Subject: Wheeled drill rig for our hire fleet

We hire out drilling machines to quarries and road contractors and want a wheeled top hammer drill rig of our own, forty a year. Our works is a steel fabrication shop with a small machine shop. It keeps no press dies or injection moulds, and its deburring drum won't take large plates.

The rig drills 51 mm blast holes to 10 m in hard rock. It must use our stock of R32 rods, 3,050 mm long, and deliver at least 10 kW of blow power. From one stand it should place upright holes anywhere from 2.6 to 3.8 m ahead of the front axle, over an arc of 80°. Holes may run at any angle from straight down to level. The foot of the mast must stand firmly on the rock while it drills.

One person works it by radio, walking beside it, and should loosen rod joints without putting a wrench on the string. Anyone at the tail or beside the mast must be able to stop it, and so must a lost radio link. Dust has to be caught at the hole and filtered. Electrics are 24 V, like the rest of our fleet.

Sites are rough. It should travel at 4 km/h on the level, climb 1 in 4, and keep all four wheels on the ground when one stands 140 mm higher than its neighbour. On the move, the mast's weight must ride over the wheels, not hang out ahead.

To suit our trailers and gates, the carrier may be 2.1 m wide over everything when stowed, the mast 5.8 m long, and the whole rig 6,500 kg ready to work.

**Design reasoning**

**What loads the rig**

The booms are sized with the mast upright at full reach and the outer boom level. I allow 500 kg for the feed with its drill and about as much for the head and holder. With the rod 4.3 m ahead of the axle, these give some 40 kNm about the boom's root, and the booms add about 10.

Drilling adds 16 kN of feed force, which tries to lift the mast off the rock. The foot must press harder than that.

**Reaching in as well as out**

One rigid boom would be 3.45 m from its root to the tilt pin to put the rod at 3.8 m. Pulling the rod in to 2.6 m would then raise the boom to 49° and lift the pin 2.6 m, and the mast would have to slide down as far. So the boom folds: 2,220 mm to the elbow, then 1,425 mm to the rollover. The mast slides 1,000 mm in its holder to set its foot down.

For travel, the inner boom swings back over the hood, which takes 148° of lift. A cylinder straight from post to boom can at best double its length. Over 148° its lever then falls to about a quarter of its short arm, so a 185 mm lever would need an arm of 0.7 m, longer than the post is high. Instead, the cylinder lies under the boom and pushes a rocker, which a 350 mm link ties to the post. Its lever never falls below 185 mm.

**What each axis needs and gets**

- **Lift:** the 125 mm bore pushes 258 kN at 210 bar. At full reach the lever is about 290 mm, so it gives 75 kNm before losses, against 50.
- **Fold:** the 110 mm bore pushes 200 kN on 153 mm, or 30 kNm before losses and 26 rated, against about 24. This is the tightest axis. With the mast level and run right out ahead, the load also comes to about 26, so the mast must be drawn back before the boom is raised. Both loads rest on estimated masses: the parts must be weighed, and the cylinder or its lever enlarged if 26 isn't enough.
- **Swing:** 8.8 kNm, against about 5 with the carrier leaning 5°.
- **Rollover and tilt:** 8 and 7.5 kNm, against about 6 with the feed level and run out to one end.
- **Feed swing:** 9.5 kNm, against about 6 with the head rolled through 90° and the mast run out ahead.

Load-holding valves lock the cylinders, and the rollover's worm locks itself.

**Steelwork from plate and hollow section**

Forty rigs a year suit laser-cut S355 plate, sawn tube and fillet welds. Pivot holes are bored in line after welding. Large cut edges that won't fit the drum are brushed.

The inner boom is a 200 x 140 x 8 mm box. If the whole 50 kNm bent it at the hole for the rocker's pivot, where the section modulus is 210 cm³, the stress would be 240 MPa, against a yield of 355.

Pins are 42CrMo4, turned, induction hardened and ground. The booms turn on them in greased bronze bushes. The 70 mm lift pin sees about 310 MPa in bending at full cylinder force. Still to be worked out are the pin that the lift and fold cylinders share, and fatigue in pins and welds.

**A mast shorter than its cylinder would be**

A cylinder that moved the drill directly would be over 3.6 m closed and 7.2 m open, longer than the mast may be. Here a cylinder of 1,795 mm stroke moves a sheave carrier, and an 8 mm wire rope doubles that to 3,590 mm. The rod side gives 39 kN, so the rope pulls 19.5 kN before friction, for a 16 kN rating.

The beam is a sawn aluminium extrusion, about a third the weight of the same section in steel. Stainless strips cover its rails, and acetal pads slide on them.

**The hammer**

Oil at 150 bar on 368 mm² over 32 mm gives 176 J a blow. The 2.8 kg piston then cycles some 75 times a second, for 13 kW. A damper with 1,210 mm² holds the shank forward with 18 kN, just above the feed force, and gives way to recoil.

Rotation is 470 Nm at 250 rpm through spur gears. Drawn back clear of its support, a level rod puts 325 Nm on two 6010 bearings 58 mm apart, or 5.6 kN each.

The housings are milled or turned from 42CrMo4. The piston, gears and liner are case-hardened and ground.

**Wheels, legs and power**

The travel motor gives 400 Nm. Through 20:1 and an 830 mm tyre that is 19 kN at 5 km/h. A slope of 1 in 4 takes 13 kN, and rolling about 3. The rear axle rocks 6° each way.

Two front legs splay to feet 3.07 m apart and fold up for travel. Two jacks stand at the rear.

Percussion takes about 106 l/min at 150 bar, or 26 kW. Rotation and the 50 l/s compressor take most of the rest of an 82 kW diesel. Engine, pumps, axles, cylinders, slewing ring, rollover drive, valve banks and filters are bought.

**Covers and dust**

The side covers are vacuum-formed ASA, which needs only a one-sided mould, with 3° of draft and generous radii. A rubber-soled hood at the hole feeds a cyclone, then 8 m² of cartridge filter over a spun hopper.

**Hoses, wires and the stop loop**

The suction hose runs outside the booms. The drill's oil and air hoses run inside both, hang in a loop under the head and reach the drill over a drum that travels at half the drill's speed. Two 12 V batteries in series give 24 V. Two buttons at the tail, a trip wire on the front of the mast's lowest metre and the radio's stop relay lie in one loop. When it opens, the engine stops, the valves centre and the spring brakes go on.

**Building and servicing it**

The frame is welded and painted first, then takes the post on its ring, legs, axles, power pack and tanks. Booms and head follow. The feed is built on the bench with its drill and brought to the holder, whose slide blocks are then bolted on round its rails. The covers go on last. Hatches in the grilles open on arm holes to the fillers, oil filter and lubricator.

**Check against the brief**

- **Rods and 10 m holes:** met; four rods reach about 11.8 m.
- **10 kW of blows:** 13 kW by calculation; to be tested.
- **2.6 to 3.8 m over 80°:** met in reach, with about 2.4 to 4.3 m over 90°. Out to the sides it isn't met until the leg cylinders are resized.
- **Any angle down to level:** met in joint range; hose and boom clearance to be tested.
- **Foot firm on the rock:** to be tested. At full reach I estimate about 20 kN before the front legs go light, against 16 kN of feed. The same sum with the boom to one side is yet to be done.
- **4 km/h:** met by calculation, 5 km/h.
- **1 in 4:** to be tested. Gear losses leave some 17 of the 19 kN, against 16.
- **140 mm under one wheel:** met, 164 mm.
- **Mast over the wheels:** met; its middle rides between the axles. Clearance to be tested.
- **Width:** met, 1,878 mm over the tyre lugs.
- **Mast length:** met, 5,224 mm.
- **Mass:** met by calculation, 5,600 kg against 6,500; to be weighed with the missing parts on.
- **Radio, tail stops and 24 V:** met.
- **Lost radio link:** to be tested; the radio's relay must open the stop loop.
- **Stop beside the mast:** not met. The trip wire is 0.7 m long and on one side only, so it may be out of reach from the other side or with the mast level. Each side needs stops within reach at any mast angle, set clear of the sliding holder and drill.
- **Dust:** to be tested.
- **Joints without a wrench:** to be tested. The jaws hold the sleeve while the hammer rattles the thread loose; they can't hold full torque. If a joint stays tight, the jaws need larger cylinders.

Four weak spots remain:
- The sheaves are only 13 and 16 rope diameters, all that the beam allows, so the rope needs regular inspection, at intervals set by a life test. If it parts, the drill can fall on whoever adds a rod, so the cradle needs a catch that grips the beam, to be proved by test.
- With the boom out to one side, I estimate that the outer leg holds more than its cylinder can push. The carrier must be levelled with the boom ahead. The leg cylinders and their load-holding valves must be sized for that load, which I have yet to work out.
- The feed's upper stop only backs up the cylinder's own end. Raising the drill, the cylinder's full bore can pull 33 kN, which would bend it, so the stop must be strengthened.
- Rods are added by hand, since the rig carries no rack. The string needs a guard that, when open, lets rotation and feed only creep while a button is held. The fold axis and the stowed mast's clearance must be checked with guard, catch and side stops on.

The model that follows has none of this yet: no side stops, catch, resized leg cylinders, stronger feed stop or guard. I'll hold the release until all five are in.

design.py (build123d, millimetres) builds the pieces and their assembly, and ends with product, the parts list, where each made piece names the folder of its shop programs. Its other words: bodies: what moves as one, the first standing still; joins: how the copies of a body hold; joints: a tree, each at 0 in the pose drawn; stops: copies that meet at the end of a range; loops: pins that close a linkage; couples: gears, screws, belts and cables; cables: drawn only; order: each copy with the way it comes from, and how far; show: about six seconds of the product at work; digs: goes into the ground; yearly: how many are made in a year; spec: the ratings, loads, sizes and flows of such a product; drives: what moves each axis; tools: tool points with their payload; unit: two parts of one bought reducer or screw. Part 1 of 8:

FILE: design.py
"""Wheeled top hammer drill rig with a folding boom, a rollover and an aluminium cylinder feed."""
import functools
import math
from collections import namedtuple

from build123d import *


def polar(r, angle, centre=(0, 0)):
    return centre[0] + r * math.cos(math.radians(angle)), centre[1] + r * math.sin(math.radians(angle))


def circle_of(r, count, centre=(0, 0)):
    return [polar(r, (k + 0.5) * 360 / count, centre) for k in range(count)]


def grid(xs, ys):
    return [(x, y) for x in xs for y in ys]


def both(value):
    return -value, value

AXLE_H = 600
SWING, LIFT, FOLD, ROLL, TILT = 15, 56, 83, -9, 41

# Pivots: a hardened pin, locked to the fork by a screw through its head, runs in two bronze bushes in a welded boss
PIN_PLAY, PIN_HEAD, PIN_RIM, PIN_RELIEF, KEEPER_OUT, KEEPER = 0.06, 8, 22.5, 2, 14, 10
GREASE_WAY, GREASE_DEEP, NIPPLE_D = 9, 85, 10
BUSH_WALL, BUSH_FLANGE, BUSH_RIM, BUSH_PRESS, BOSS_WALL = 5, 5, 12, 0.08, 20
WIDE_GAP, NARROW_GAP, LEG_GAP, EYE_GAP, SMALL_GAP = 270, 181, 121, 100, 50
CHEEK, LUG, PLATE, SHEET, THIN, END_PLAY, WELD_FIT, WELD_GAP = 20, 15, 12, 8, 3, 0.5, 0.06, 0.4
WIDE_PIN, NARROW_PIN, LEG_PIN = WIDE_GAP + 2 * CHEEK, NARROW_GAP + 2 * CHEEK, LEG_GAP + 2 * CHEEK
EYE_PIN, SMALL_PIN = EYE_GAP + 2 * LUG, SMALL_GAP + 2 * PLATE
WIDE_BOSS, NARROW_BOSS, LEG_BOSS = (gap - 2 * (BUSH_FLANGE + END_PLAY) for gap in (WIDE_GAP, NARROW_GAP, LEG_GAP))
CLEAR = {4: 4.5, 6: 6.6, 8: 9, 10: 11, 12: 13.5, 16: 17.5, 20: 22}  # clearance holes by thread
HEXAGON = {4: (7, 2.8, 3.2), 6: (10, 4, 5.2), 8: (13, 5.3, 6.8), 10: (16, 6.4, 8.4), 12: (18, 7.5, 10.8), 16: (24, 10, 14.8), 20: (30, 12.5, 18)}  # across flats, ISO 4017 head, ISO 4032 nut

# Cylinders for 210 bar: bore, rod, tube, closed length, stroke, barrel length, pin and eye width at the base and at the rod
Ram = namedtuple("Ram", "bore rod tube closed stroke barrel base_pin base_eye rod_pin rod_eye")
LEG_RAM = Ram(80, 45, 92, 835, 600, 770, 40, 120, 40, 99)
SWING_RAM = Ram(80, 45, 95, 645, 280, 480, 40, 99, 40, 99)
LIFT_RAM = Ram(125, 63, 140, 1320, 615, 1000, 70, 141, 70, 141)
FOLD_RAM = Ram(110, 56, 125, 895, 630, 830, 70, 127, 40, 99)
YAW_RAM = Ram(100, 40, 115, 402, 190, 362, 40, 99, 40, 99)
TILT_RAM = Ram(90, 45, 105, 535, 295, 470, 40, 180, 40, 99)
EXTENSION_RAM = Ram(63, 50, 75, 1230, 1000, 1170, 40, 99, 30, 49)
RAM_VALVE_H = 20

# Carrier: x from the front axle toward the tail, z from the axles
WHEELBASE, KING_PIN_Y, TRACK = 1900, 690, 1570
FRAME_Y, FRAME_T, FRAME_TOP, FRAME_BOTTOM, TAIL_TOP, TAIL_X = 350, 30, 360, -110, 270, 3120
NOSE_X, NOSE_L, NOSE_ANGLE, NOSE_BEND = -330, 360, 19, 240
NOSE_TIP = polar(NOSE_L, 180 + NOSE_ANGLE, (NOSE_X, FRAME_Y))
FRAME_IN, NOSE_PLATE_X, CROSS_X = FRAME_Y - FRAME_T, NOSE_TIP[0] - FRAME_T, 500
DECK_T, DECK_END, DECK_INSET = 25, 540, 8
DECK_TOP = FRAME_TOP + DECK_T
TOW_Z, TOW_OUT, TOW_EYE, TOW_T = 190, 65, 50, 25
NOTCH_HALF, AXLE_SEAT, PAD_T, ROCKING = 290, 85, 25, 6
AXLE_TUBE = 110
ROCK_STOP = AXLE_TUBE / 2 / math.cos(math.radians(ROCKING)) + FRAME_Y * math.tan(math.radians(ROCKING))
AXLE_BOLTS, AXLE_PAD_Y = grid(both(80), both(55)), 340
TRUNNION_X, TRUNNION_TOP, TRUNNION_BOLTS = 275, 110, grid((0,), both(125))
BELLY_X, BELLY_T = (640, 1520), 25
FLOOR_X, FLOOR_Z, FLOOR_RIBS_X = (590, 1355), -32, (700, 1250)
REAR_FLOOR_Z = TAIL_TOP + SHEET
ENGINE_FEET, ENGINE_PAD_Z, MOUNT_H = grid((1380, 1900), both(265)), 255, 50
COOLER_WALL_X, WALL_LEG, COOLER_Z, COOLER_BOLTS = 2220, (40, 120), 720, grid(both(315), (470, 970))
GROMMET, GROMMETS_AT = (70, 80, 92, 4), grid(both(400), (700,))  # bore, neck, rim and lip, for harness and hoses
LID_SCREWS_FRONT, LID_SCREWS_REAR = grid((518,), both(300)), grid(both(380), (1245,))

# Wheels and axles
TYRE_D, TYRE_W, RIM_D, LUG_H, LUG_COUNT = 830, 300, 420, 24, 18
WHEEL_Z, HUB_FACE, WHEEL_DISC = TRACK / 2 - KING_PIN_Y, 140, 12
WHEEL_STUDS = circle_of(137.5, 8)  # eight M20 on the 275 mm circle of DIN 74361
STEERING_ARM, STEERING_X, STEERING_HALF, STEERING_STROKE = (140, -20), 195, 340, 70
AXLE_PORT_Y, AXLE_PORT_Z = 130, 120  # brake release and differential lock
TIE_ROD_L = math.hypot(STEERING_X - STEERING_ARM[0], KING_PIN_Y + STEERING_ARM[1] - STEERING_HALF)
MOTOR_X, CARDAN_X, FLANGE_T, CARDAN_BOLTS = 260, (590, WHEELBASE - 345), 15, circle_of(50, 4)
MOTOR_BOLTS = grid(both(82), both(82))  # four bolts on a 164 mm square

# Front legs, in their own plane: x outward from the pivot
LEG_SEAT, LEG_OUT, LEG_Z, LEG_L, LEG_TUBE = 215, 170, -35, 1250, (120, 100, 6)
LEG_PIVOT, LEG_RAM_BASE, LEG_RAM_PIN, ANKLE = (0, 0, 150), (-100, 335, -90), (1170, 170, -90), (LEG_L, 0, 180)
FOOT_D, FOOT_PIN = 260, (0, 95, -90)
LEG_DOWN = math.degrees(math.asin((AXLE_H + LEG_Z - FOOT_PIN[1]) / LEG_L))
LEG_UP, LEG_LOW = 88, 27

# Rear jacks
JACK_X, JACK_Y, JACK_STROKE, JACK_OUT, JACK_ROD, JACK_TUBE = 2555, 805, 600, 510, 90, 125
JACK_BEAM, JACK_BEAM_Z, JACK_PAD_Y, JACK_PAD_T = (120, 120, 8), 140, 715, 20
JACK_BOLTS, JACK_FOOT_D = grid(both(40), (30, 360)), 240

# Hood: each side is one formed cover, drawn in side view with z outward
COVER_WALL, COVER_OUT, COVER_IN, COVER_ROUND, COVER_EDGE, COVER_DRAFT, SILL = 6.25, 900, 480, 90, 30, 3, -45
SHOULDER = (440, 870, COVER_OUT), (2700, 985, COVER_OUT), (2000, 1235, 670)
TAIL_CORNER = (2730, 0, COVER_OUT), (3200, 0, COVER_IN), (2700, 975, COVER_OUT)
COVER_FACETS = [
    ((0, 0, COVER_OUT), (1000, 0, COVER_OUT), (0, 1000, COVER_OUT)),  # flank
    SHOULDER,
    ((330, 880, 600), (1750, 1205, 600), (1750, 1225, COVER_IN)),  # long slope
    ((1750, 1205, 600), (2300, 1275, 600), (1750, 1225, COVER_IN)),  # crown
    ((410, 450, COVER_OUT), (470, 850, COVER_OUT), (120, 490, 620)),  # cheek with the head lamp
    ((120, 490, 600), (190, 760, 600), (100, 490, COVER_IN)),  # nose
    ((190, 790, 600), (400, 905, 600), (165, 790, COVER_IN)),  # brow
    TAIL_CORNER,
    ((2700, SILL, COVER_OUT), (3200, 190, COVER_OUT), (2700, -70, COVER_IN)),  # under the tail
]
FRONT_ARCH_X, FRONT_ARCH_Z, FRONT_ARCH_R, REAR_ARCH_R, REAR_ARCH_Z = 575, 470, 380, 530, 110
GUARD_IN, GUARD_Y = 28, 885
COVER_STEP = (2230, 1300), (2530, 985, 220), (3500, 985), (3500, 1600), (2230, 1600)
GRILLE = (745, 275, 30), (1235, 275, 40), (1405, 500, 120), (1415, 825, 30), (735, 770, 50)
GRILLE_DEEP, GRILLE_SLOPE, GRILLE_RIM, GRILLE_T = 10, 20, 45, 2
GRILLE_FACE = COVER_OUT - GRILLE_DEEP + GRILLE_T
GRILLE_SCREWS = (770, 300), (1215, 300), (1390, 797), (765, 745)
HATCH, HATCH_GAP = ((783, 478, 12), (1160, 486, 150), (1300, 560, 60), (1335, 772, 25), (783, 742, 12)), 2
HAND_HOLES, HAND_HOLE_D = grid((870, 1020, 1170), (600,)), 133.4  # arm holes behind the hatch, cut with a 5 1/4 inch hole saw
HINGES_Z, HINGE_OUT, HINGE_HALF, HINGE_LEAF, HATCH_OPEN, LATCH_AT = (535, 690), 6, 25, 30, 90, (1365, 735)
QUARTER_SCREWS = grid((2560,), (150, 330))
VENT_AT, VENT, VENT_HOLES, VENT_HOLE_D = (975, 168), (430, 60), grid(range(-150, 151, 50), (0,)), 40
VENT_SCREWS, GRIP_AT, GRIP, GRIP_SCREWS = grid(both(197), (0,)), (1265, 25), (120, 28, 18), grid(both(45), (0,))
HEAD_LAMP_AT, HEAD_LAMP_D = (0.38, 0.55), 110  # up and forward on the cheek, as parts of its edges
WASHER = 8.4, 24, 2  # ISO 7093-1
LAMP_LEAD = 25  # from the head lamp's screw
SIDE_FRAME_Y, COVER_STAY_X = COVER_OUT - GRILLE_DEEP - COVER_WALL, 2640
CAP_WALL, CAP_GAP, CAP_RIM, CAP_FRONT, CAP_TOP, CAP_LOW, CAP_END, CAP_EDGE = 4.1, 13, 960, 2236, 1302, 1052, 3215, 50  # its front edge is trimmed square
CAP_SCREWS = (2700, 0), (3085, -300), (3085, 300)
LID_Y, LID_FRONT, LID_LINE = 476, 545, ((1750, 1222), (COOLER_WALL_X + SHEET + THIN, 1282))
AIR_STACK_TOP, AIR_STACK, EXHAUST_STACK, LID_SLOT = 1300, (1830, -190), (2120, -400), (1760, 30, 2140, 170)
LAGGING = 25
HOOPS_AT, HOOP_H, HOOP_TURN = ((680, -186), (1400, -20)), 70, 13
LID_TOP = LID_FRONT, 946
LID_SLOPE = math.degrees(math.atan2(LID_LINE[0][1] - LID_TOP[1], LID_LINE[0][0] - LID_FRONT))
TAIL_SCREWS, STOP_AT, STOP_SCREWS = grid(both(260), (225, 255)), grid(both(400), (800,)), grid((0,), both(48))

# Under the hood
BELL_X, CRANK_Z = 1220, 450
PUMP_Y, COMPRESSOR_Y, PAD_BOLTS = -140, 140, grid(both(82), both(82))  # pads with four bolts on a 164 mm square
Tank = namedtuple("Tank", "long wide high pipes")  # each pipe by its place and diameter; the hoses are clamped on
FUEL_TANK, OIL_TANK = Tank(680, 440, 490, ((262, -112, 10), (294, -112, 10))), Tank(340, 440, 430, ((-90, -130, 70),))  # 140 l and 60 l
PIPE_WALL, PIPE_FOOT, PIPE_OUT = 1.5, 30, 40
SUCTION_FOOT, SUCTION_KNEE, SUCTION_BEND, SUCTION_OUT = 45, OIL_TANK.high + 5, 140, 70
OIL_FILTER_AT, OIL_FILTER_D, OIL_FILTER_BOLTS, OIL_INLET_Z, DRAIN_HOLE = (85, 105), 100, circle_of(72, 4), 45, 84
LUBRICATOR_AT, LUBRICATOR_BOLTS = (715, 520), grid((0,), both(145))
FUEL_TANK_AT, OIL_TANK_AT, TANK_FLANGE, TANK_BEND, NECK_THREAD = (972, 612), (1150, -612), 32, 30, 36
VALVES_AT, VALVES_BOLTS, CARRIER_SECTIONS = (770, -612), grid(both(90), both(232)), (12, 36)
BATTERY, BATTERIES_AT, BATTERY_BOLTS = (175, 353, 190), grid((2562.5, 2737.5), (-470,)), grid((2450, 2850), (-470,))  # size L5 of EN 50342-2
BOX_AT, BOX, BOX_BOLTS, BOX_LID_SCREWS = (2985, -230), (200, 300, 110), grid(both(70), both(165)), grid(both(88), both(138))
GLANDS_Y, GLANDS_Z, PLUGS_Y = range(-105, 106, 30), 45, {"battery": 26, "permanent": 7, "stop loop": -11, "switched": -29}
BOARD, BOARD_T, BOARD_Z, BOARD_SCREWS = (120, 100), 1.6, 16, grid(both(54), both(44))
UNITS_AT, UNIT_BOLTS, FOOT_T = ((2690, -140), (2985, 110)), grid(both(80), (0,)), 4  # controller and radio receiver
COLLECTOR_AT, COLLECTOR_D, COLLECTOR_H, COLLECTOR_RIM = (2735, 415), 420, 628, 30
COLLECTOR_BOLTS, FILTERS_AT, FAN_BOLTS, FILTER_BOLTS = circle_of(226, 4), grid(both(100), (0,)), grid((0,), both(125)), grid((0,), both(75))
COLLECTOR_LID_BOLTS = circle_of(226, 8)[::2]
CYCLONE_AT, CYCLONE_BOLTS, CYCLONE_D, CYCLONE_H, INLET_Z = (2420, 100), grid((0,), both(70)), 220, 720, 540
DUCT_TURN = math.degrees(math.atan2(CYCLONE_AT[1] - COLLECTOR_AT[1], CYCLONE_AT[0] - COLLECTOR_AT[0]))
DUCT_D, DUCT_END, DUCT_GAP, DUCT_SLEEVE = 76.1, 258, 10, (86, 70)
HOPPER_H, HOPPER_FLAT, HOPPER_T, DUST_OUTLET = 160, 55, 1.5, 90
FAN_AT, CHAMBER_H, PULSE_SCREWS, PULSE_NOZZLES = (250, -180), 30, grid((0,), both(72)), grid(both(68), (0,))
OUTLETS, FLAP, FLAP_SCREWS = {COLLECTOR_AT: DUST_OUTLET, CYCLONE_AT: 60}, (58, 80, 6), grid((62,), both(38))
MASTER_AT, FUSE_STUDS, FUSE_H = (-400, 600), grid((45,), both(16)), 40

# Post, about the swing axis: x toward the tail, z from the axles
SWING_X, SWING_RANGE = 225, 45
RING_D, RING_BORE, RING_H, RING_RACE, RING_STEP = 520, 310, 59, 212, 12
RING_OUTER_BOLTS, RING_INNER_BOLTS, RING_BOLT_COUNT = 240, 180, 12
POST_FOOT, POST_BASE_D, POST_BASE_T, POST_HALF = DECK_TOP + RING_H, 410, 25, 105
BOOM_PIVOT, LINK_BASE = (-190, 980, -50), (0, 640, -90)
STUB_D, STUB_WALL, STUB_END, SWING_RAM_Z = 140, 12, 200, 275
SWING_LEVER, SWING_RAM_BASE = (0, 180, -90), (-560, 150, 180)

# Inner boom: -x along it from its pivot
BOOM_TUBE, BOOM_END, TUBE_START, LIFT_RANGE = (200, 140, 8), 1900, 130, (15, 163)
ROCKER_PIVOT, ELBOW, RAM_BASES = (-325, 30), (-2200, -300, 45), (-1875, -205, 90)
SADDLES_X, ELBOW_TOP, ELBOW_BACK = (-1650, -1885), 120, ((-2040, 110), (-2215, -150))
ELBOW_WEBS_Z = -80, 68
LIFT_RAM_Y, FOLD_RAM_Y, REST_X, STALK_L, BOOM_LAMP_AT = -64, 71, -1060, 170, (-330, -36)
BOOM_GUIDES_X, ARM_GUIDES_X, GUIDE_EYE, SUCTION_D = (-1130, -1480), (-260, -430, -1130), (-125, 45), 76

# Rocker, about its pivot on the boom, and the link that ties it to the post
ROCKER_TOP, ROCKER_KNEE, ROCKER_EYE, ROCKER_BULGE, LINK_L, LINK_T, LINK_GAP = (0, 0, -120), (0, -585, 120), (-430, -250, 0), ((-400, -272), 108), 350, 25, 80
ROCKER_TIE, ROCKER_WINDOW = ((-415, -353), (-160, -520)), (((-80, -150), 36), ((-130, -350), 58))

# Outer boom: -x along it from the elbow
ARM_TUBE, ROLL_X, FOLD_PIN, FOLD_RANGE = (180, 140, 8), -1425, (-1200, -180, 90), (42, 165)
SADDLE_EDGE, FOLD_GUSSETS_X = FOLD_RAM_Y + EYE_PIN / 2 + 12, both(64)
ROLL_R, ROLL_HALF, ROLL_BORE, ROLL_BOLTS, FLANGE_D, FLANGE_PLATE, ROLL_RANGE = 195, 45, 120, circle_of(140, 8), 330, 25, 190
WORM_Y, WORM_END, WORM_TOP = 170, -410, 130
LIMIT_AT, LIMIT_SCREWS = (5, WORM_Y + 32), grid((0,), both(31))

# Head and knuckle: -x forward from the rollover and from the swivel pin
YAW_X, YAW_RANGE, YAW_RAM_BASE, YAW_LEVER = -555, (-47, 53), (-120, 240, 0), (-45, 112, 190)
HEAD_FACE, HEAD_HALF, KNUCKLE_OUT, SIDES_GAP = -ROLL_HALF - FLANGE_PLATE, 65, NARROW_PIN / 2, 120
YAW_RAM_Z = -KNUCKLE_OUT - EYE_GAP / 2
YAW_LUG_HALF, YAW_POST_DEEP, YAW_WEB_X, YAW_WEB_T, YAW_WEB_Y = 52, 95, -110, 25, 140
YAW_POST_Y, WING_Z, FORK_LOW = YAW_RAM_BASE[1] + YAW_LUG_HALF, HEAD_HALF + LUG, YAW_RAM_Z - EYE_PIN / 2
TILT_X, TILT_RANGE, TILT_RAM_PIN = -150, (-5, 90), (-95, -180, 90)
LUG_TIE_X = TILT_RAM_PIN[0] + 43

# Feed: z up the rod from the rock, x toward the boom, the beam on the side of +y; the holder is drawn in the same coordinates
WRIST_AT, TILT_RAM_BASE = (385, 2431, 180), (315, 1711, 180)
BEAM_Y, BEAM_FOOT, BEAM_TOP, BEAM_HALF, BEAM_WALLS, GROOVE = 178, 420, 5000, (60, 69), (12, 10), (53, 20)
RAIL_AT, RAIL, STRIP_T, STRIP_LIP, RAIL_TAPS = (66, 62), 16, 1, 6, grid(both(62), both(59))
STRIP_L = (BEAM_TOP - BEAM_FOOT) // 4  # four lengths on each rail
SLIDE_L, SLIDE_HALF, SLIDE_FACE, SLIDE_BACK, PAD, PAD_BACK, PAD_PLAY, SLIDE_BOLTS = 120, 24, 19, 55, (100, 34), 31, 0.3, grid((43,), both(38))
PAD_ROOM = 0.5, 0.2  # in its pocket, along and across, for acetal grows with warmth
DECK_OFF = RAIL_AT[1] + SLIDE_HALF
PLATE_HALF, CRADLE_T, END_T = 125, 20, 20
HOLDER_Z, HOLDER_SLIDES_Z, HOLDER_ARMS_Z, SIDE_X, SIDE_Z, RIB_H = (1300, 2950), (1380, 2870), (1700, 2330, 2570), 230, (1655, 2625), 75
SIDE_FACE, SIDE_EDGE, CHEEK_DEEP, GUSSET_DEEP = SIDE_X + CHEEK, 335, 115, 80
HOLDER_BACK = BEAM_Y + DECK_OFF + LUG
EXTENSION_X, EXTENSION_Y, EXTENSION_BASE, EXTENSION_UP, EXTENSION_DOWN = -225, 215, 2780, 400, 600
EXTENSION_END = EXTENSION_BASE - EXTENSION_RAM.closed - EXTENSION_UP
ANCHOR_Y, ANCHOR_BOLTS = 150, grid(both(30), (-130, -98, 98, 130))
ANCHOR_DOWELS, ANCHOR_DOWEL, DOWEL_PRESS, DOWEL_PLAY, SPRING_PIN_PRESS = grid((29,), both(45)), (16, 24, 3), 0.02, 0.03, 0.1
BANK_X, DRILL_BANK_Z, BOOM_BANK_Z, BANK_BOLTS, FEED_LAMP_AT = 215, 2045, 1415, grid(both(55), both(240)), (185, 240)
TRAY_X, TRAY_Y, TRAY_DEEP, TRAY_Z, BRACKETS_Z, BRACKET_BOLTS = -205, (-47, 75), 52, (2250, 4250), (2330, 3050, 3950), grid(both(30), both(35))
MIST_X, MIST_Y = TRAY_X + 49, 25
SWITCH_AT, SWITCH_D, SWITCH_BOLTS, WIRE_X, WIRE_Y = (-215, EXTENSION_END), 170, grid(both(45), (0,)), -175, 110
ROPE_D, MOVING_SHEAVE, END_SHEAVE, SHEAVE_W, SHEAVE_OUT, DRUM_ROPE_X = 8, 51.5, 65, 24, 110, 25  # compacted rope of 68 kN; pitch radii
SHEAVE_RIM, SHEAVE_GROOVE, ROPE_WAY, SWAGE, SWAGE_END, TAKE_UP, DEAD_ENDS = 5, 4.3, 18, (14, 60), 8, 100, ((0, -50), (-40, -50))
END_SHEAVE_Y, SHEAVE_PIN = BEAM_Y + MOVING_SHEAVE - END_SHEAVE, (0, SHEAVE_OUT, -45)
FEED_UP, FEED_DOWN, FEED_BORE, FEED_ROD, FEED_TUBE, FEED_BARREL = 880, 2710, 63, 40, 73, 1900
FEED_STROKE, STEADY_SCREWS, ROPE_STOP, ROPE_LUG_L = (FEED_UP + FEED_DOWN) / 2, grid(both(29), (0,)), (16, 36), 70
ROPE_SLOT = ROPE_D + 0.5, (LUG + ROPE_D) / 2
YOKE_Z, YOKE_PINS, YOKE_PIN_L, YOKE_GUIDE_T = BEAM_TOP - FEED_BARREL - 70 - FEED_DOWN / 2, (0, -95, -220), 105, 25
YOKE_HALF, YOKE_BOLTS = SHEAVE_W / 2 + END_PLAY + LUG, grid(both(35), (sum(YOKE_PINS[1:]) / 2,))
GUARD_X, GUARD_TOP, GUARD_DEEP, GUARD_HALF = (-235, 185), 5220, 70, 77
GUARD_SCREWS_Y = both(32)
GUARD_SCREWS = grid([DRUM_ROPE_X / 2 + x for x in both((SMALL_GAP + PLATE) / 2)], GUARD_SCREWS_Y)
DRUM_AT, DRUM_D, DRUM_CORE, DRUM_W, DRUM_SLIDES_Z = (25, 4610), 330, 272, 150, (-350, -170)
DRILL_Z, CRADLE_Z, CRADLE_SLIDES_Z, ROPE_LUG_Z, ROPE_LUG_BOLTS = 3230, (-20, 480), (50, 410), 230, grid(both(20), both(20))
MANIFOLD, MANIFOLD_X, MANIFOLD_BOLTS, HOSES_Y = (40, 200, 200), 192, grid((0,), both(70)), [14 + 22.5 * k for k in range(-2, 3)]
MANIFOLD_WAYS, FEED_PORTS_Z = [(35 * k - 108, 175 - 32 * k) for k in range(5)], (BEAM_TOP - 55, BEAM_TOP - 90)
WAY_D, INLET_PORT, OUTLET_PORT, PORT_DEEP, RETURNS_Z = 15, 22, 18, 16, (170, 140)  # M22x1.5 and M18x1.5 ports of ISO 9974-1
CRADLE_SHOULDER, FEED_STOP_T, FEED_STOP_Y = 230, 25, 80
FEED_STOP_Z = DRILL_Z + FEED_UP + CRADLE_SHOULDER + FEED_STOP_T / 2

# Rod support and suction hood
JAW, JAW_Z, STAY_GAP, JAW_OPEN, JAW_BORE, JAW_RAM_X, JAW_RAM_BOLTS = (40, 115, 43), -22, 116, 20, 36, 62, grid((12, 54), both(26))
JAW_RAM_L = 68
HOOD_TOP, HOOD_FLANGE, HOOD_D, HOOD_BORE, HOOD_BOLTS, SOLE_T, SPOUT_Z, SPOUT_D = 190, 150, 100, 80, circle_of(63, 4), 20, 105, 60
SPOUT = (28, 22, 110, 45, 62)  # its start, first straight, bend radius, bend and last straight

DRILL_HALF, MODULE, DRIVER_TEETH, PINION_TEETH, GEAR_W, BACKLASH = 72, 3, 38, 30, 36, 0.2
MOTOR_AXIS = MODULE * (DRIVER_TEETH + PINION_TEETH) / 2
COVER_FACE, COVER_T, GEAR_ROOM, GEARBOX_END, DAMPER_END, CYLINDER_END, DRILL_END = -10, 25, 42, 100, 180, 430, 500
MAIN_BEARING, SHANK_D, SHANK_HEX, SHANK_END, ANVIL = (50, 80, 16), 32, 36, -150, 90  # 6010
STOP_Z, STOP_RING, FLOAT, HEX_END, CHUCK_D, CHUCK_FLANGE = 8, (42, 64, 5), 18, 72, 56, 10  # the shank floats forward out of the piston's reach
FLUSH_PILOT, FLUSH_L, LANTERN_L, SEAL_L, AIR_Z, SHANK_AIR_Z = (60, 3), 60, 36, 7, -44, -23
COVER_DOWELS, COVER_DOWEL, LEAD_IN, RING_LEAD = ((-36, -62), (125, 58)), (8, 20), 1, (0.9, 2.5)  # an O-ring's lead-in is 20 degrees, ISO 3601-2
DIAMOND_D, DIAMOND_WAIST, DIAMOND_LAND = 7.99, 6, 1.8  # the second dowel's head, g6
DOWEL_LINE = math.degrees(math.atan2(COVER_DOWELS[1][1] - COVER_DOWELS[0][1], COVER_DOWELS[1][0] - COVER_DOWELS[0][0]))
COVER_SCREWS, TIE_RODS, FLUSH_SCREWS = [*grid((-55, 52), both(57)), (150, -45), (150, 45)], grid(both(47), both(47)), circle_of(55, 4)
MOTOR_PILOT, MOTOR_SCREWS, MOTOR_SHAFT, KEY = 82.55, grid((MOTOR_AXIS,), both(53.2)), 25, (8, 7, 32)  # SAE A flange
BARREL_D, BARREL_FLAT, LINER_D, GUIDE_L, PISTON_D, PISTON_LAND, PISTON_NOSE, BLOW = 106, 42, 60, 60, 36, 42, 30, 40
DRILL_BOLTS, PILOT, SEAL_LIP, PTFE_LIP, NIPPLE_Z = grid(both(25), (82, 460)), 5, 0.8, 0.04, COVER_T + GEAR_ROOM / 2
CORD, RING_GROOVE, FACE_CORD, FACE_SEAT, GUIDE_RINGS_Z = 3, (2.5, 4), 2, 1.5, (12, 30)  # O-rings: cord, depth and width of their grooves
LEAK_Z, LEAK_GROOVE, LEAK_D, SEAL_GAP = sum(GUIDE_RINGS_Z) / 2, 40, 4, 0.3  # each guide is drained ahead of its seal
LEAK_PORTS_Z, MIST_Z = (DAMPER_END + LEAK_Z, CYLINDER_END - LEAK_Z), GEARBOX_END - PILOT - CHUCK_FLANGE / 2

# Percussion: the spool feeds the room before the piston's lands or the one behind them, and opens the other to the tank. The lands in turn open one
# pilot port to pressure and the other to the drain between them, which throws the spool over: 6 mm before the blow, and 16 mm into the return.
# 150 bar on 368 mm2 over 32 mm give 176 J, some 75 times a second. Places are along the drill, from the middle of the valve.
VALVE, VALVE_Z, VALVE_SCREWS, SPOOL_D, SPOOL_Z = (70, 50, 228), 305, grid(both(25), both(42)), 16, 25
Port = namedtuple("Port", "x at d")
MAIN_PORTS, PILOT_PORTS, DRAIN_PORT = [Port(0, at, 10) for at in both(54)], [Port(-14, at, 6) for at in both(28)], Port(0, 6, 6)
LANDS, LINER_GROOVE, SIDE_PORT, TANK_PORTS = ((-47, -31), (9, 25)), 4, 12, both(67)
SPOOL_STEM, SPOOL_LANDS, SPOOL_THROW, PLUG, PLUG_L, PLUG_DEEP = 10, ((48.5, 59.5), (78, 88)), 14, 36, 16, 24

# Damper: the same 150 bar on 1,210 mm2 hold the shank forward with 18 kN, and give way to the recoil
DAMPER_BORES, DAMPER_GIVE, DAMPER_WEB, DAMPER_RINGS_Z, ACCUMULATOR_Z = (62, 48), 4, 6, (110, 161), 140
PILOT_RELIEF = 0.4  # the damper housing seats on its shoulder alone
ROD_L, SLEEVE_L, BIT_D, ROPE_PITCH = 3050, 150, 51, 12.7  # R32 drill steel


def outline(*corners):
    """A face, anticlockwise through corners: (x, y) is sharp, (x, y, r) is rounded, ((x, y), r) goes round a circle about that centre."""
    marks = [(Vector(*c[0]), c[1], 0) if isinstance(c[0], tuple) else (Vector(c[0], c[1]), 0, c[2] if len(c) > 2 else 0) for c in corners]
    runs = []
    for (a, ra, _), (b, rb, _) in zip(marks, marks[1:] + marks[:1]):
        way = (b - a).normalized().rotate(Axis.Z, math.degrees(math.asin((ra - rb) / (b - a).length)))
        out = Vector(way.Y, -way.X)
        runs.append([a + out * ra, b + out * rb, way])
    for (_, _, r), before, after in zip(marks, runs[-1:] + runs[:-1], runs):
        back = r * math.tan(math.radians(before[2].get_angle(after[2])) / 2)
        before[1], after[0] = before[1] - before[2] * back, after[0] + after[2] * back
    edges = []
    for (start, end, way), after in zip(runs, runs[1:] + runs[:1]):
        if (end - start).length > 1e-6:
            edges.append(Edge.make_line(start, end))
        if (after[0] - end).length > 1e-6:
            edges.append(Edge.make_tangent_arc(end, way, after[0]))
    face = Face(Wire(edges))
    return face if face.normal_at().Z > 0 else -face


def frame_of(x0, y0, x1, y1, r=0):
    """A rectangle by two corners."""
    return outline((x0, y0, r), (x1, y0, r), (x1, y1, r), (x0, y1, r))


def mirrored(*corners):
    """The corners of the right half of an outline, then those of its left half."""
    return [*corners, *((-c[0], *c[1:]) for c in reversed(corners))]


def folded(line, thick, radius):
    """The section of sheet that lies to the left of line and is bent at its corners to an inside radius, or to the corner's own."""
    points = [Vector(p[0], p[1]) for p in line]
    ways = [(b - a).normalized() for a, b in zip(points, points[1:])]
    this_side, that_side = [], []
    for corner, point, before, after in zip(line, points, ways[:1] + ways, ways + ways[-1:]):
        mitre = (before + after).normalized()
        other = point + Vector(-mitre.Y, mitre.X) * thick / mitre.dot(after)
        turn, inside = before.cross(after).Z, corner[2] if len(corner) > 2 else radius
        radii = (0, 0) if abs(turn) < 1e-6 else (inside + thick, inside) if turn > 0 else (inside, inside + thick)
        this_side.append((point.X, point.Y, radii[0]))
        that_side.append((other.X, other.Y, radii[1]))
    return outline(*this_side, *reversed(that_side))


def holes(d, *spots):
    """Round holes in the sketch that is being drawn."""
    with Locations(*spots):
        Circle(d / 2, mode=Mode.SUBTRACT)


def pin_hole(d, pivot):
    """The bore for a pin and the tapped hole for its keeper screw; a pivot is (x, y, the way to the screw)."""
    holes(d, pivot[:2])
    holes(KEEPER, polar(d / 2 + KEEPER_OUT, pivot[2], pivot))


def rod(a, b, d, mode=Mode.ADD):
    """A round bar from a to b, in the part that is being built."""
    with Locations(Plane(a, z_dir=Vector(b) - a)):
        Cylinder(d / 2, (Vector(b) - a).length, align=(Align.CENTER, Align.CENTER, Align.MIN), mode=mode)


def bore(a, b, d):
    rod(a, b, d, Mode.SUBTRACT)


def drilled(a, b, d):
    """A blind hole that ends in the drill's point, beyond b."""
    bore(a, b, d)
    with Locations(Plane(b, z_dir=Vector(b) - a)):
        Cone(d / 2, 0, 0.3 * d, align=(Align.CENTER, Align.CENTER, Align.MIN), mode=Mode.SUBTRACT)


def block(a, b, r=0, mode=Mode.ADD):
    """A box from corner a to corner b with its edges rounded to r, in the part that is being built."""
    box = Solid.make_box(*(abs(v - u) for u, v in zip(a, b)), Plane([min(u, v) for u, v in zip(a, b)]))
    add(box.fillet(r, box.edges()) if r else box, mode=mode)


def turned(*corners, axis=Axis.Z):
    """Revolves a half section of (radius, height) corners, in the part that is being built."""
    half = {"x": Plane(origin=(0, 0, 0), x_dir=(0, 0, 1), z_dir=(0, 1, 0)), "y": Plane.XY, "z": Plane.XZ}["x" if axis == Axis.X else "y" if axis == Axis.Y else "z"]
    revolve(half * outline(*corners), axis)


def level(z, x=0, y=0):
    return Pos(x, y, z)


def upright(y, x=0, z=0):
    """The place of a plate that is drawn in side view; its thickness runs from y toward the left of the rig."""
    return Location((x, y, z), (90, 0, 0))


def across(x, y=0, z=0):
    """The place of a plate that is drawn as seen from behind; its thickness runs from x toward the tail."""
    return Location(Plane((x, y, z), x_dir=(0, 1, 0), z_dir=(1, 0, 0)))


def fork(gap, thick, y=0):
    """The places of two upright plates, a gap apart."""
    return upright(y - gap / 2), upright(y + gap / 2 + thick)


def facing(point, way):
    return Location(Plane(point, z_dir=way))


def on(place, spots, z=0):
    """Places at spots of a plate, z above its drawing plane."""
    return [place * Pos(x, y, z) for x, y in spots]


def under(place, spots, z=0):
    """The same, upside down."""
    return [spot * Rot(180, 0, 0) for spot in on(place, spots, z)]


def pinned(pivot, length, y=0):
    """The place of a pin across a fork of upright plates, with its head on the left."""
    return upright(y - length / 2) * Pos(*pivot[:2]) * Rot(0, 0, pivot[2])


def from_below(pivot, z):
    """The place of an upright pin whose head lies underneath."""
    return Location((*pivot[:2], z), (0, 0, pivot[2])) * Rot(180, 0, 0)


def stack(z, gap=EYE_GAP, thick=LUG):
    """The places of two level plates, a gap apart about z."""
    return level(z + gap / 2), level(z - gap / 2 - thick)


def placed(piece, places):
    return [place * piece for place in places]


def spot(place, *point):
    return (place * Pos(*point)).position


def way(place, *direction):
    return spot(place, *direction) - place.position


def side_spot(place, pivot, y=0):
    return spot(place, pivot[0], y, pivot[1])


def meeting(a, reach_a, b, reach_b, pin):
    """Where two links from a and from b meet, square to their pins."""
    apart, toward = (b - a).length, (b - a).normalized()
    along = (reach_a**2 - reach_b**2 + apart**2) / (2 * apart)
    return a + toward * along + pin.cross(toward) * math.sqrt(reach_a**2 - along**2)


def aimed(a, b, pin):
    """A place at a whose x points to b and whose y lies along a pin."""
    return Location(Plane(a, x_dir=b - a, z_dir=(b - a).cross(pin)))


def ram_places(ram, base, end, pin):
    """The places of a cylinder's barrel and rod between two pins."""
    barrel = aimed(base, end, pin)
    return barrel, barrel * Pos((end - base).length - ram.closed, 0, 0)


# Fasteners


@functools.cache
def bolt(d, length):
    """Hexagon bolt, ISO 4017."""
    flats, head, _ = HEXAGON[d]
    with BuildPart() as part:
        with BuildSketch():
            RegularPolygon(flats / 2, 6, major_radius=False)
        extrude(amount=head)
        turned((0, -length), (d / 2 - 0.6, -length), (d / 2, 0.6 - length), (d / 2, 0), (0, 0))
    return part.part


@functools.cache
def nut(d):
    """Hexagon nut, ISO 4032."""
    flats, _, height = HEXAGON[d]
    with BuildPart() as part:
        with BuildSketch():
            RegularPolygon(flats / 2, 6, major_radius=False)
            Circle(d / 2, mode=Mode.SUBTRACT)
        extrude(amount=height)
    return part.part


@functools.cache
def cap_screw(d, length):
    """Socket cap screw, ISO 4762."""
    head, key = {4: (7, 3), 6: (10, 5), 8: (13, 6), 10: (16, 8), 12: (18, 10), 16: (24, 14)}[d]
    with BuildPart() as part:
        turned((0, -length), (d / 2 - 0.6, -length), (d / 2, 0.6 - length), (d / 2, 0), (head / 2, 0), (head / 2, d), (0, d))
        with BuildSketch(Plane.XY.offset(d)):
            RegularPolygon(key / 2, 6, major_radius=False)
        extrude(amount=-d / 2, mode=Mode.SUBTRACT)
    return part.part


@functools.cache
def make_grease_nipple():
    with BuildPart() as nipple:
        turned((0, -5.5), (NIPPLE_D / 2, -5.5), (NIPPLE_D / 2, 0), (3, 3), (2.5, 5.5), (3.25, 7.5), (1.6, 10.5), (0, 10.5))
        with BuildSketch():
            RegularPolygon(5.5, 6, major_radius=False)
        extrude(amount=3)
    return nipple.part


def make_dowel(d, length):
    """Hardened parallel pin, ISO 8734, m6."""
    with BuildPart() as dowel:
        r = (d + DOWEL_PRESS) / 2
        turned((0, 0), (r - 0.4, 0), (r, 1.5), (r, length - 1.5), (r - 0.4, length), (0, length))
    return dowel.part


def make_diamond_pin(d, length):
    """Pressed in with its two lands square to the line to the round dowel, so that it clocks the cover and leaves their distance free."""
    r, head, half = (d + DOWEL_PRESS) / 2, DIAMOND_D / 2, length / 2
    with BuildPart() as pin:
        turned((0, 0), (head - 0.4, 0), (head, 1.5), (head, half), (r, half), (r, length - 1.5), (r - 0.4, length), (0, length))
        with BuildSketch():
            Circle(d)
            add(outline(*mirrored((DIAMOND_LAND / 2, -r), (DIAMOND_WAIST / 2, 0), (DIAMOND_LAND / 2, r))), mode=Mode.SUBTRACT)
        extrude(amount=half, mode=Mode.SUBTRACT)
    return pin.part


def make_spring_pin(d, length, wall):
    """Heavy spring pin, ISO 8752: it is 0.5 mm over its hole when free, and keeps itself in."""
    with BuildPart() as pin:
        r = (d + SPRING_PIN_PRESS) / 2
        turned((r - wall, 0), (r - 0.4, 0), (r, 2), (r, length - 2), (r - 0.4, length), (r - wall, length))
    return pin.part


# Pivots


@functools.cache
def make_pin(d, length):
    r, rim = (d - PIN_PLAY) / 2, d / 2 + PIN_RIM
    with BuildPart() as pin:
        turned((0, -length), (r - 2, -length), (r, 2 - length), (r, -2 * PIN_RELIEF), (r - PIN_RELIEF, -2 * PIN_RELIEF, PIN_RELIEF), (r - PIN_RELIEF, 0, PIN_RELIEF), (rim, 0), (rim, PIN_HEAD - 1), (rim - 1, PIN_HEAD), (0, PIN_HEAD))
        bore((d / 2 + KEEPER_OUT, 0, 0), (d / 2 + KEEPER_OUT, 0, PIN_HEAD), CLEAR[KEEPER])
        outlet = -min(length / 2, GREASE_DEEP)
        bore((0, 0, PIN_HEAD), (0, 0, -2), NIPPLE_D)
        drilled((0, 0, 0), (0, 0, outlet - 4), GREASE_WAY)
        bore((0, 0, outlet), (0, d, outlet), 4)
    return pin.part


@functools.cache
def make_bush(d):
    """Its bore is large by as much as it closes in when it is pressed home."""
    r, out, length = (d + BUSH_PRESS) / 2, (d + BUSH_PRESS) / 2 + BUSH_WALL, d - 10
    with BuildPart() as bush:
        turned((r, -length), (out - 1, -length), (out, 2 - length), (out, 0), (d / 2 + BUSH_RIM, 0), (d / 2 + BUSH_RIM, BUSH_FLANGE), (r + 1, BUSH_FLANGE), (r, BUSH_FLANGE - 1))
    return bush.part


@functools.cache
def make_boss(d, length):
    r, out, end = d / 2 + BUSH_WALL, d / 2 + BOSS_WALL, length / 2
    with BuildPart() as boss:
        turned((r + 1, -end), (out, -end), (out, end), (r + 1, end), (r, end - 1), (r, 1 - end))
    return boss.part


# Cylinders: the base pin lies along y, the rod points to +x and is drawn closed


def eye(x, toward, pin, width):
    rod((x, -width / 2, 0), (x, width / 2, 0), pin + 24)
    block((x, -min(width, pin + 10) / 2, -pin / 2), (x + toward * (pin / 2 + 17), min(width, pin + 10) / 2, pin / 2))
    bore((x, -width, 0), (x, width, 0), pin)


@functools.cache
def make_barrel(ram):
    neck, r = ram.base_pin / 2 + 15, ram.tube / 2
    with BuildPart() as barrel:
        turned((0, neck), (r - 20, neck), (r, neck + 20), (r, ram.barrel - 3), (r - 3, ram.barrel), (0, ram.barrel), axis=Axis.X)
        block((neck + 30, -22, 0), (neck + 110, 22, r + RAM_VALVE_H), 3)  # load-holding valve
        rod((ram.barrel - 45, 0, 0), (ram.barrel - 45, 0, r + 12), 28)
        bore((neck + 15, 0, 0), (neck + 15 + ram.bore / 2 + ram.stroke, 0, 0), ram.bore)
        bore((neck + 15, 0, 0), (ram.barrel, 0, 0), ram.rod + 0.1)
        eye(0, 1, ram.base_pin, ram.base_eye)
    return barrel.part


@functools.cache
def make_piston_rod(ram):
    tail = ram.base_pin / 2 + 30
    with BuildPart() as piston:
        rod((tail, 0, 0), (tail + ram.bore / 2, 0, 0), ram.bore - 0.1)
        end = ram.closed - ram.rod_pin / 2 - 15
        rod((tail, 0, 0), (end - 12, 0, 0), ram.rod)
        rod((tail, 0, 0), (end, 0, 0), min(ram.rod, ram.rod_eye - 6))
        eye(ram.closed, -1, ram.rod_pin, ram.rod_eye)
    return piston.part


# Frame


def make_right_frame_side():
    """Drawn in plan and bent inward at the nose, square to the leg."""
    with BuildPart() as side:
        with BuildSketch(Plane.XY.offset(FRAME_BOTTOM)):
            add(folded([(TAIL_X, FRAME_Y), (NOSE_X, FRAME_Y), NOSE_TIP], FRAME_T, NOSE_BEND))
        extrude(amount=FRAME_TOP - FRAME_BOTTOM)
        with BuildSketch(Plane.XZ):
            for x, top in ((0, AXLE_SEAT + PAD_T), (WHEELBASE, ROCK_STOP)):
                add(outline((x - NOTCH_HALF, -200), (x + NOTCH_HALF, -200), (x + NOTCH_HALF - 30, top, 40), (x - NOTCH_HALF + 30, top, 40)))
            add(outline((2240, -200), (3200, -200), (3200, 200), (3000, 200, 100), (2700, 10, 100), (2400, 10, 100)))
            add(outline((2250, 400), (2330, TAIL_TOP, 40), (3200, TAIL_TOP), (3200, 400)))
            with Locations((JACK_X, JACK_BEAM_Z)):
                RectangleRounded(JACK_BEAM[0] + WELD_GAP, JACK_BEAM[1] + WELD_GAP, 2 * JACK_BEAM[2])
            with Locations((800, 200), (1100, 200)):
                Circle(70)  # hose ways
        extrude(amount=-FRAME_Y - 1, mode=Mode.SUBTRACT)
    return side.part


def make_left_frame_side():
    with BuildPart() as side:
        add(make_right_frame_side())
        mirror(about=Plane.XZ, mode=Mode.REPLACE)
    return side.part


def make_deck():
    edge = FRAME_Y - DECK_INSET
    tip = polar(DECK_INSET, NOSE_ANGLE - 90, NOSE_TIP)
    with BuildPart() as deck:
        with BuildSketch():
            add(outline((DECK_END, -edge), (DECK_END, edge), (NOSE_X, edge, 60), (NOSE_PLATE_X, tip[1] - 3, 10), (NOSE_PLATE_X, 3 - tip[1], 10), (NOSE_X, -edge, 60)))
            holes(RING_BORE + 20, (SWING_X, 0))
            holes(16, *circle_of(RING_OUTER_BOLTS, RING_BOLT_COUNT, (SWING_X, 0)))
            holes(8, *LID_SCREWS_FRONT)
        extrude(amount=DECK_T)
    return deck.part


def make_nose_plate():
    """Closes the frame over its whole depth; the sides' slanted ends leave a groove for a full weld."""
    with BuildPart() as plate:
        with BuildSketch():
            half = NOSE_TIP[1] + PLATE
            add(frame_of(-half, FRAME_BOTTOM, half, FRAME_TOP, 8))
            holes(60, *grid(both(110), (60,)))  # the legs' hoses
        extrude(amount=FRAME_T)
    return plate.part


def make_tow_lug():
    with BuildPart() as lug:
        with BuildSketch():
            add(outline((0, -75), (0, 75), ((-TOW_OUT, 0), TOW_EYE)))
            holes(TOW_EYE, (-TOW_OUT, 0))
        extrude(amount=TOW_T)
    return lug.part


def make_cross_plate():
    with BuildPart() as plate:
        with BuildSketch():
            add(outline(*mirrored((140, 140, 60), (140, FRAME_BOTTOM), (FRAME_IN, FRAME_BOTTOM), (FRAME_IN, FRAME_TOP))))
            holes(130, *grid(both(215), (240,)))  # hose ways
        extrude(amount=FRAME_T)
    return plate.part


def make_belly_plate():
    with BuildPart() as plate:
        with BuildSketch():
            add(frame_of(BELLY_X[0], DECK_INSET - FRAME_Y, BELLY_X[1], FRAME_Y - DECK_INSET, 10))
            holes(80, (BELLY_X[1] - 200, 0))  # oil drain
        extrude(amount=BELLY_T)
    return plate.part


def make_axle_pad():
    with BuildPart() as pad:
        with BuildSketch():
            RectangleRounded(220, 170, 15)
            holes(20, *AXLE_BOLTS)
        extrude(amount=PAD_T)
    return pad.part


def make_axle_hanger():
    with BuildPart() as hanger:
        with BuildSketch():
            Rectangle(110, 2 * FRAME_IN)
            holes(20, *TRUNNION_BOLTS)
        extrude(amount=PAD_T)
    return hanger.part


def make_engine_pad():
    with BuildPart() as pad:
        with BuildSketch():
            edge = FRAME_IN - abs(ENGINE_FEET[0][1])
            add(outline((70, edge), (-70, edge), ((0, 0), 50)))
            holes(12, (0, 0))
        extrude(amount=CHEEK)
    return pad.part


def make_tail_plate():
    with BuildPart() as plate:
        with BuildSketch():
            add(frame_of(-FRAME_Y - 10, 190, FRAME_Y + 10, REAR_FLOOR_Z, 8))
            holes(10, *TAIL_SCREWS)
        extrude(amount=FRAME_T)
    return plate.part


def moved(spots, to):
    return [(x + to[0], y + to[1]) for x, y in spots]


def tank_bolts(tank):
    return grid(both(tank.long / 2 - 40), both(tank.wide / 2 + TANK_FLANGE / 2 + 2))


def side_floor(side, tapped, drains=()):
    with BuildPart() as floor:
        with BuildSketch():
            add(frame_of(FLOOR_X[0], side * FRAME_Y, FLOOR_X[1], side * SIDE_FRAME_Y))
            holes(8, *tapped)
            for drain in drains:
                holes(DRAIN_HOLE, drain)
        extrude(amount=SHEET)
    return floor.part


def make_left_floor():
    return side_floor(-1, moved(tank_bolts(OIL_TANK), OIL_TANK_AT) + moved(VALVES_BOLTS, VALVES_AT), [OIL_TANK_AT])


def make_right_floor():
    return side_floor(1, moved(tank_bolts(FUEL_TANK), FUEL_TANK_AT))


def make_floor_rib():
    with BuildPart() as rib:
        with BuildSketch():
            add(outline((0, 0), (0, FRAME_BOTTOM - FLOOR_Z + SHEET), (480, -12), (480, 0)))
        extrude(amount=LUG)
    return rib.part


def make_rear_floor():
    with BuildPart() as floor:
        with BuildSketch():
            half = [(TAIL_X, 440), (2870, 700, 30), (2425, 700, 20), (2425, FRAME_Y - DECK_INSET, 10), (2360, FRAME_Y - DECK_INSET)]
            add(outline(*half, *((c[0], -c[1], *c[2:]) for c in reversed(half))))
            holes(8, *BATTERY_BOLTS, *moved(BOX_BOLTS, BOX_AT), *moved(COLLECTOR_BOLTS, COLLECTOR_AT), *moved(CYCLONE_BOLTS, CYCLONE_AT))
            holes(8, *(spot for at in UNITS_AT for spot in moved(UNIT_BOLTS, at)))
            for at, d in OUTLETS.items():  # the dust falls out here
                holes(d, at)
                holes(8, *moved(FLAP_SCREWS, at))
        extrude(amount=SHEET)
    return floor.part


def make_cooler_wall():
    """Stands on the frame sides, with a leg welded down the inside of each."""
    inside = FRAME_Y - FRAME_T
    with BuildPart() as wall:
        with BuildSketch():
            add(outline(*mirrored((inside - WALL_LEG[0], FRAME_TOP, 10), (inside - WALL_LEG[0], FRAME_TOP - WALL_LEG[1], 10), (inside, FRAME_TOP - WALL_LEG[1]), (inside, FRAME_TOP),
                                  (FRAME_Y - 5, FRAME_TOP), (FRAME_Y - 5, 520, 20), (LID_Y - 10, 660, 20), (LID_Y - 10, LID_LINE[1][1] - 12, 15))))
            with Locations((0, COOLER_Z)):
                RectangleRounded(560, 560, 40, mode=Mode.SUBTRACT)
            holes(8, *COOLER_BOLTS, *LID_SCREWS_REAR)
            holes(130, (CYCLONE_AT[1], 1130))  # suction hose
            holes(GROMMET[1], *GROMMETS_AT)
        extrude(amount=SHEET)
    return wall.part


def make_grommet():
    inside, neck, rim = (d / 2 for d in GROMMET[:3])
    near, far = -GROMMET[3], SHEET + GROMMET[3]
    with BuildPart() as grommet:
        turned((inside, near, 2), (rim, near, 2), (rim, 0), (neck, 0), (neck, SHEET), (rim, SHEET), (rim, far, 2), (inside, far, 2))
    return grommet.part


def make_side_frame():
    with BuildPart() as frame:
        with BuildSketch():
            add(outline((640, FLOOR_Z), (1320, FLOOR_Z), (1320, 330, 100), (1430, 520, 100), (1430, 830, 20), (700, 780, 20), (640, 600, 50)))
            add(outline((785, 480, 30), (1340, 480, 30), (1360, 765, 30), (785, 735, 30)), mode=Mode.SUBTRACT)
            add(frame_of(720, 30, 1250, 250, 30), mode=Mode.SUBTRACT)
            holes(8, *GRILLE_SCREWS, *moved(LUBRICATOR_BOLTS, LUBRICATOR_AT))
        extrude(amount=SHEET)
    return frame.part

def make_front_mudguard():
    x, r = FRONT_ARCH_X - GUARD_IN, FRONT_ARCH_R - GUARD_IN
    corner = (x, FRONT_ARCH_Z - FRONT_ARCH_R + r * math.tan(math.radians(25)))
    with BuildPart() as guard:
        with BuildSketch():
            add(folded([(x, SILL), corner, polar(r * math.tan(math.radians(25)) + 20, 140, corner)], THIN, r - THIN))
        extrude(amount=GUARD_Y - FRAME_Y)
    return guard.part


def make_rear_mudguard():
    r = REAR_ARCH_R - GUARD_IN
    with BuildPart() as guard:
        with BuildSketch():
            add(outline((-r, SILL), (r, SILL), ((0, REAR_ARCH_Z), r)))
            add(outline((THIN - r, SILL - 1), (r - THIN, SILL - 1), ((0, REAR_ARCH_Z), r - THIN)), mode=Mode.SUBTRACT)
        extrude(amount=GUARD_Y - FRAME_Y)
    return guard.part


def box_tube(size, start, end):
    """Hollow section along z, in the part that is being built."""
    wide, high, wall = size
    section = frame_of(-wide / 2, -high / 2, wide / 2, high / 2, 2 * wall) - frame_of(wall - wide / 2, wall - high / 2, wide / 2 - wall, high / 2 - wall, wall)
    extrude(Pos(0, 0, start) * section, end - start, dir=(0, 0, 1))


def make_jack_beam():
    with BuildPart() as beam:
        box_tube(JACK_BEAM, *both(JACK_PAD_Y))
        bore((0, 0, 0), (0, -JACK_BEAM[1], 0), 10)  # vent
    return beam.part


def make_jack_pad():
    with BuildPart() as pad:
        with BuildSketch():
            add(frame_of(-80, 0, COVER_STAY_X - JACK_X + 20, 390, 15))
            holes(CLEAR[16], *JACK_BOLTS)
        extrude(amount=JACK_PAD_T)
    return pad.part


def make_cover_stay():
    """Reaches round the jack to the rear quarter of the cover; the same piece serves both sides."""
    reach, middle = COVER_OUT - COVER_WALL, sum(z for _, z in QUARTER_SCREWS) / 2
    with BuildPart() as stay:
        with BuildSketch():
            add(folded([(COVER_STAY_X, JACK_PAD_Y + JACK_PAD_T), (COVER_STAY_X, reach), (QUARTER_SCREWS[0][0] - 25, reach)], SHEET, 20))
        extrude(amount=115, both=True)
        for x, z in QUARTER_SCREWS:
            bore((x, reach, z - middle), (x, reach - SHEET, z - middle), 8)
    return stay.part


def make_cap_stay():
    top = CAP_LOW - CAP_WALL - REAR_FLOOR_Z
    with BuildPart() as stay:
        with BuildSketch():
            add(folded([(70, 0), (70, top), (-25, top)], SHEET, 20))
        extrude(amount=40, both=True)
        bore((0, top, 0), (0, top - SHEET, 0), 8)
    return stay.part


# Legs and jacks


def make_leg_lug():
    with BuildPart() as lug:
        with BuildSketch():
            add(outline((-LEG_OUT, -70), (LEG_PIVOT[:2], 60), (-45, 150, 120), (LEG_RAM_BASE[:2], 48), (-LEG_OUT, 383)))
            pin_hole(40, LEG_PIVOT)
            pin_hole(40, LEG_RAM_BASE)
        extrude(amount=CHEEK)
    return lug.part


def make_leg_tube():
    with BuildPart() as tube:
        box_tube(LEG_TUBE, -65, LEG_L - 70)
        bore((0, -LEG_TUBE[1], 0), (0, LEG_TUBE[1], 0), 40 + 2 * BOSS_WALL)
    return tube.part


def make_leg_cheek():
    with BuildPart() as cheek:
        with BuildSketch():
            add(outline((LEG_L - 260, -42, 10), (ANKLE[:2], 55), (LEG_RAM_PIN[:2], 50), (LEG_L - 170, 42, 60), (LEG_L - 260, 42, 10)))
            pin_hole(40, LEG_RAM_PIN)
            holes(41, ANKLE[:2])
        extrude(amount=LUG)
    return cheek.part


def make_foot_plate():
    with BuildPart() as plate:
        with BuildSketch():
            Circle(FOOT_D / 2)
        extrude(amount=LUG)
    return plate.part


def make_foot_lug():
    with BuildPart() as lug:
        with BuildSketch():
            add(outline((-85, LUG), (85, LUG), (FOOT_PIN[:2], 45)))
            pin_hole(40, FOOT_PIN)
        extrude(amount=LUG)
    return lug.part


def make_jack_barrel():
    """The rod points down and the mounting flange faces -y."""
    flange = JACK_PAD_Y + JACK_PAD_T - JACK_Y
    with BuildPart() as barrel:
        rod((0, 0, -30), (0, 0, 720), JACK_TUBE)
        block((-60, flange, 5), (60, flange + 30, 385))
        block((-25, 0, 640), (25, 76, 710), 3)  # load-holding valve
        bore((0, 0, 40), (0, 0, 90 + JACK_STROKE), 110)
        bore((0, 0, -30), (0, 0, 40), JACK_ROD + 0.1)
        for x, z in JACK_BOLTS:
            bore((x, flange, z), (x, flange + 22, z), 16)
    return barrel.part


def make_jack_rod():
    """Drawn closed, with its foot."""
    sole = JACK_OUT - AXLE_H
    with BuildPart() as jack:
        turned((0, sole), (JACK_FOOT_D / 2, sole), (JACK_FOOT_D / 2, sole + 14, 4), (60, sole + 32), (JACK_ROD / 2, sole + 50), (JACK_ROD / 2, 40 + JACK_STROKE),
               (54.95, 40 + JACK_STROKE), (54.95, 90 + JACK_STROKE), (0, 90 + JACK_STROKE))
    return jack.part
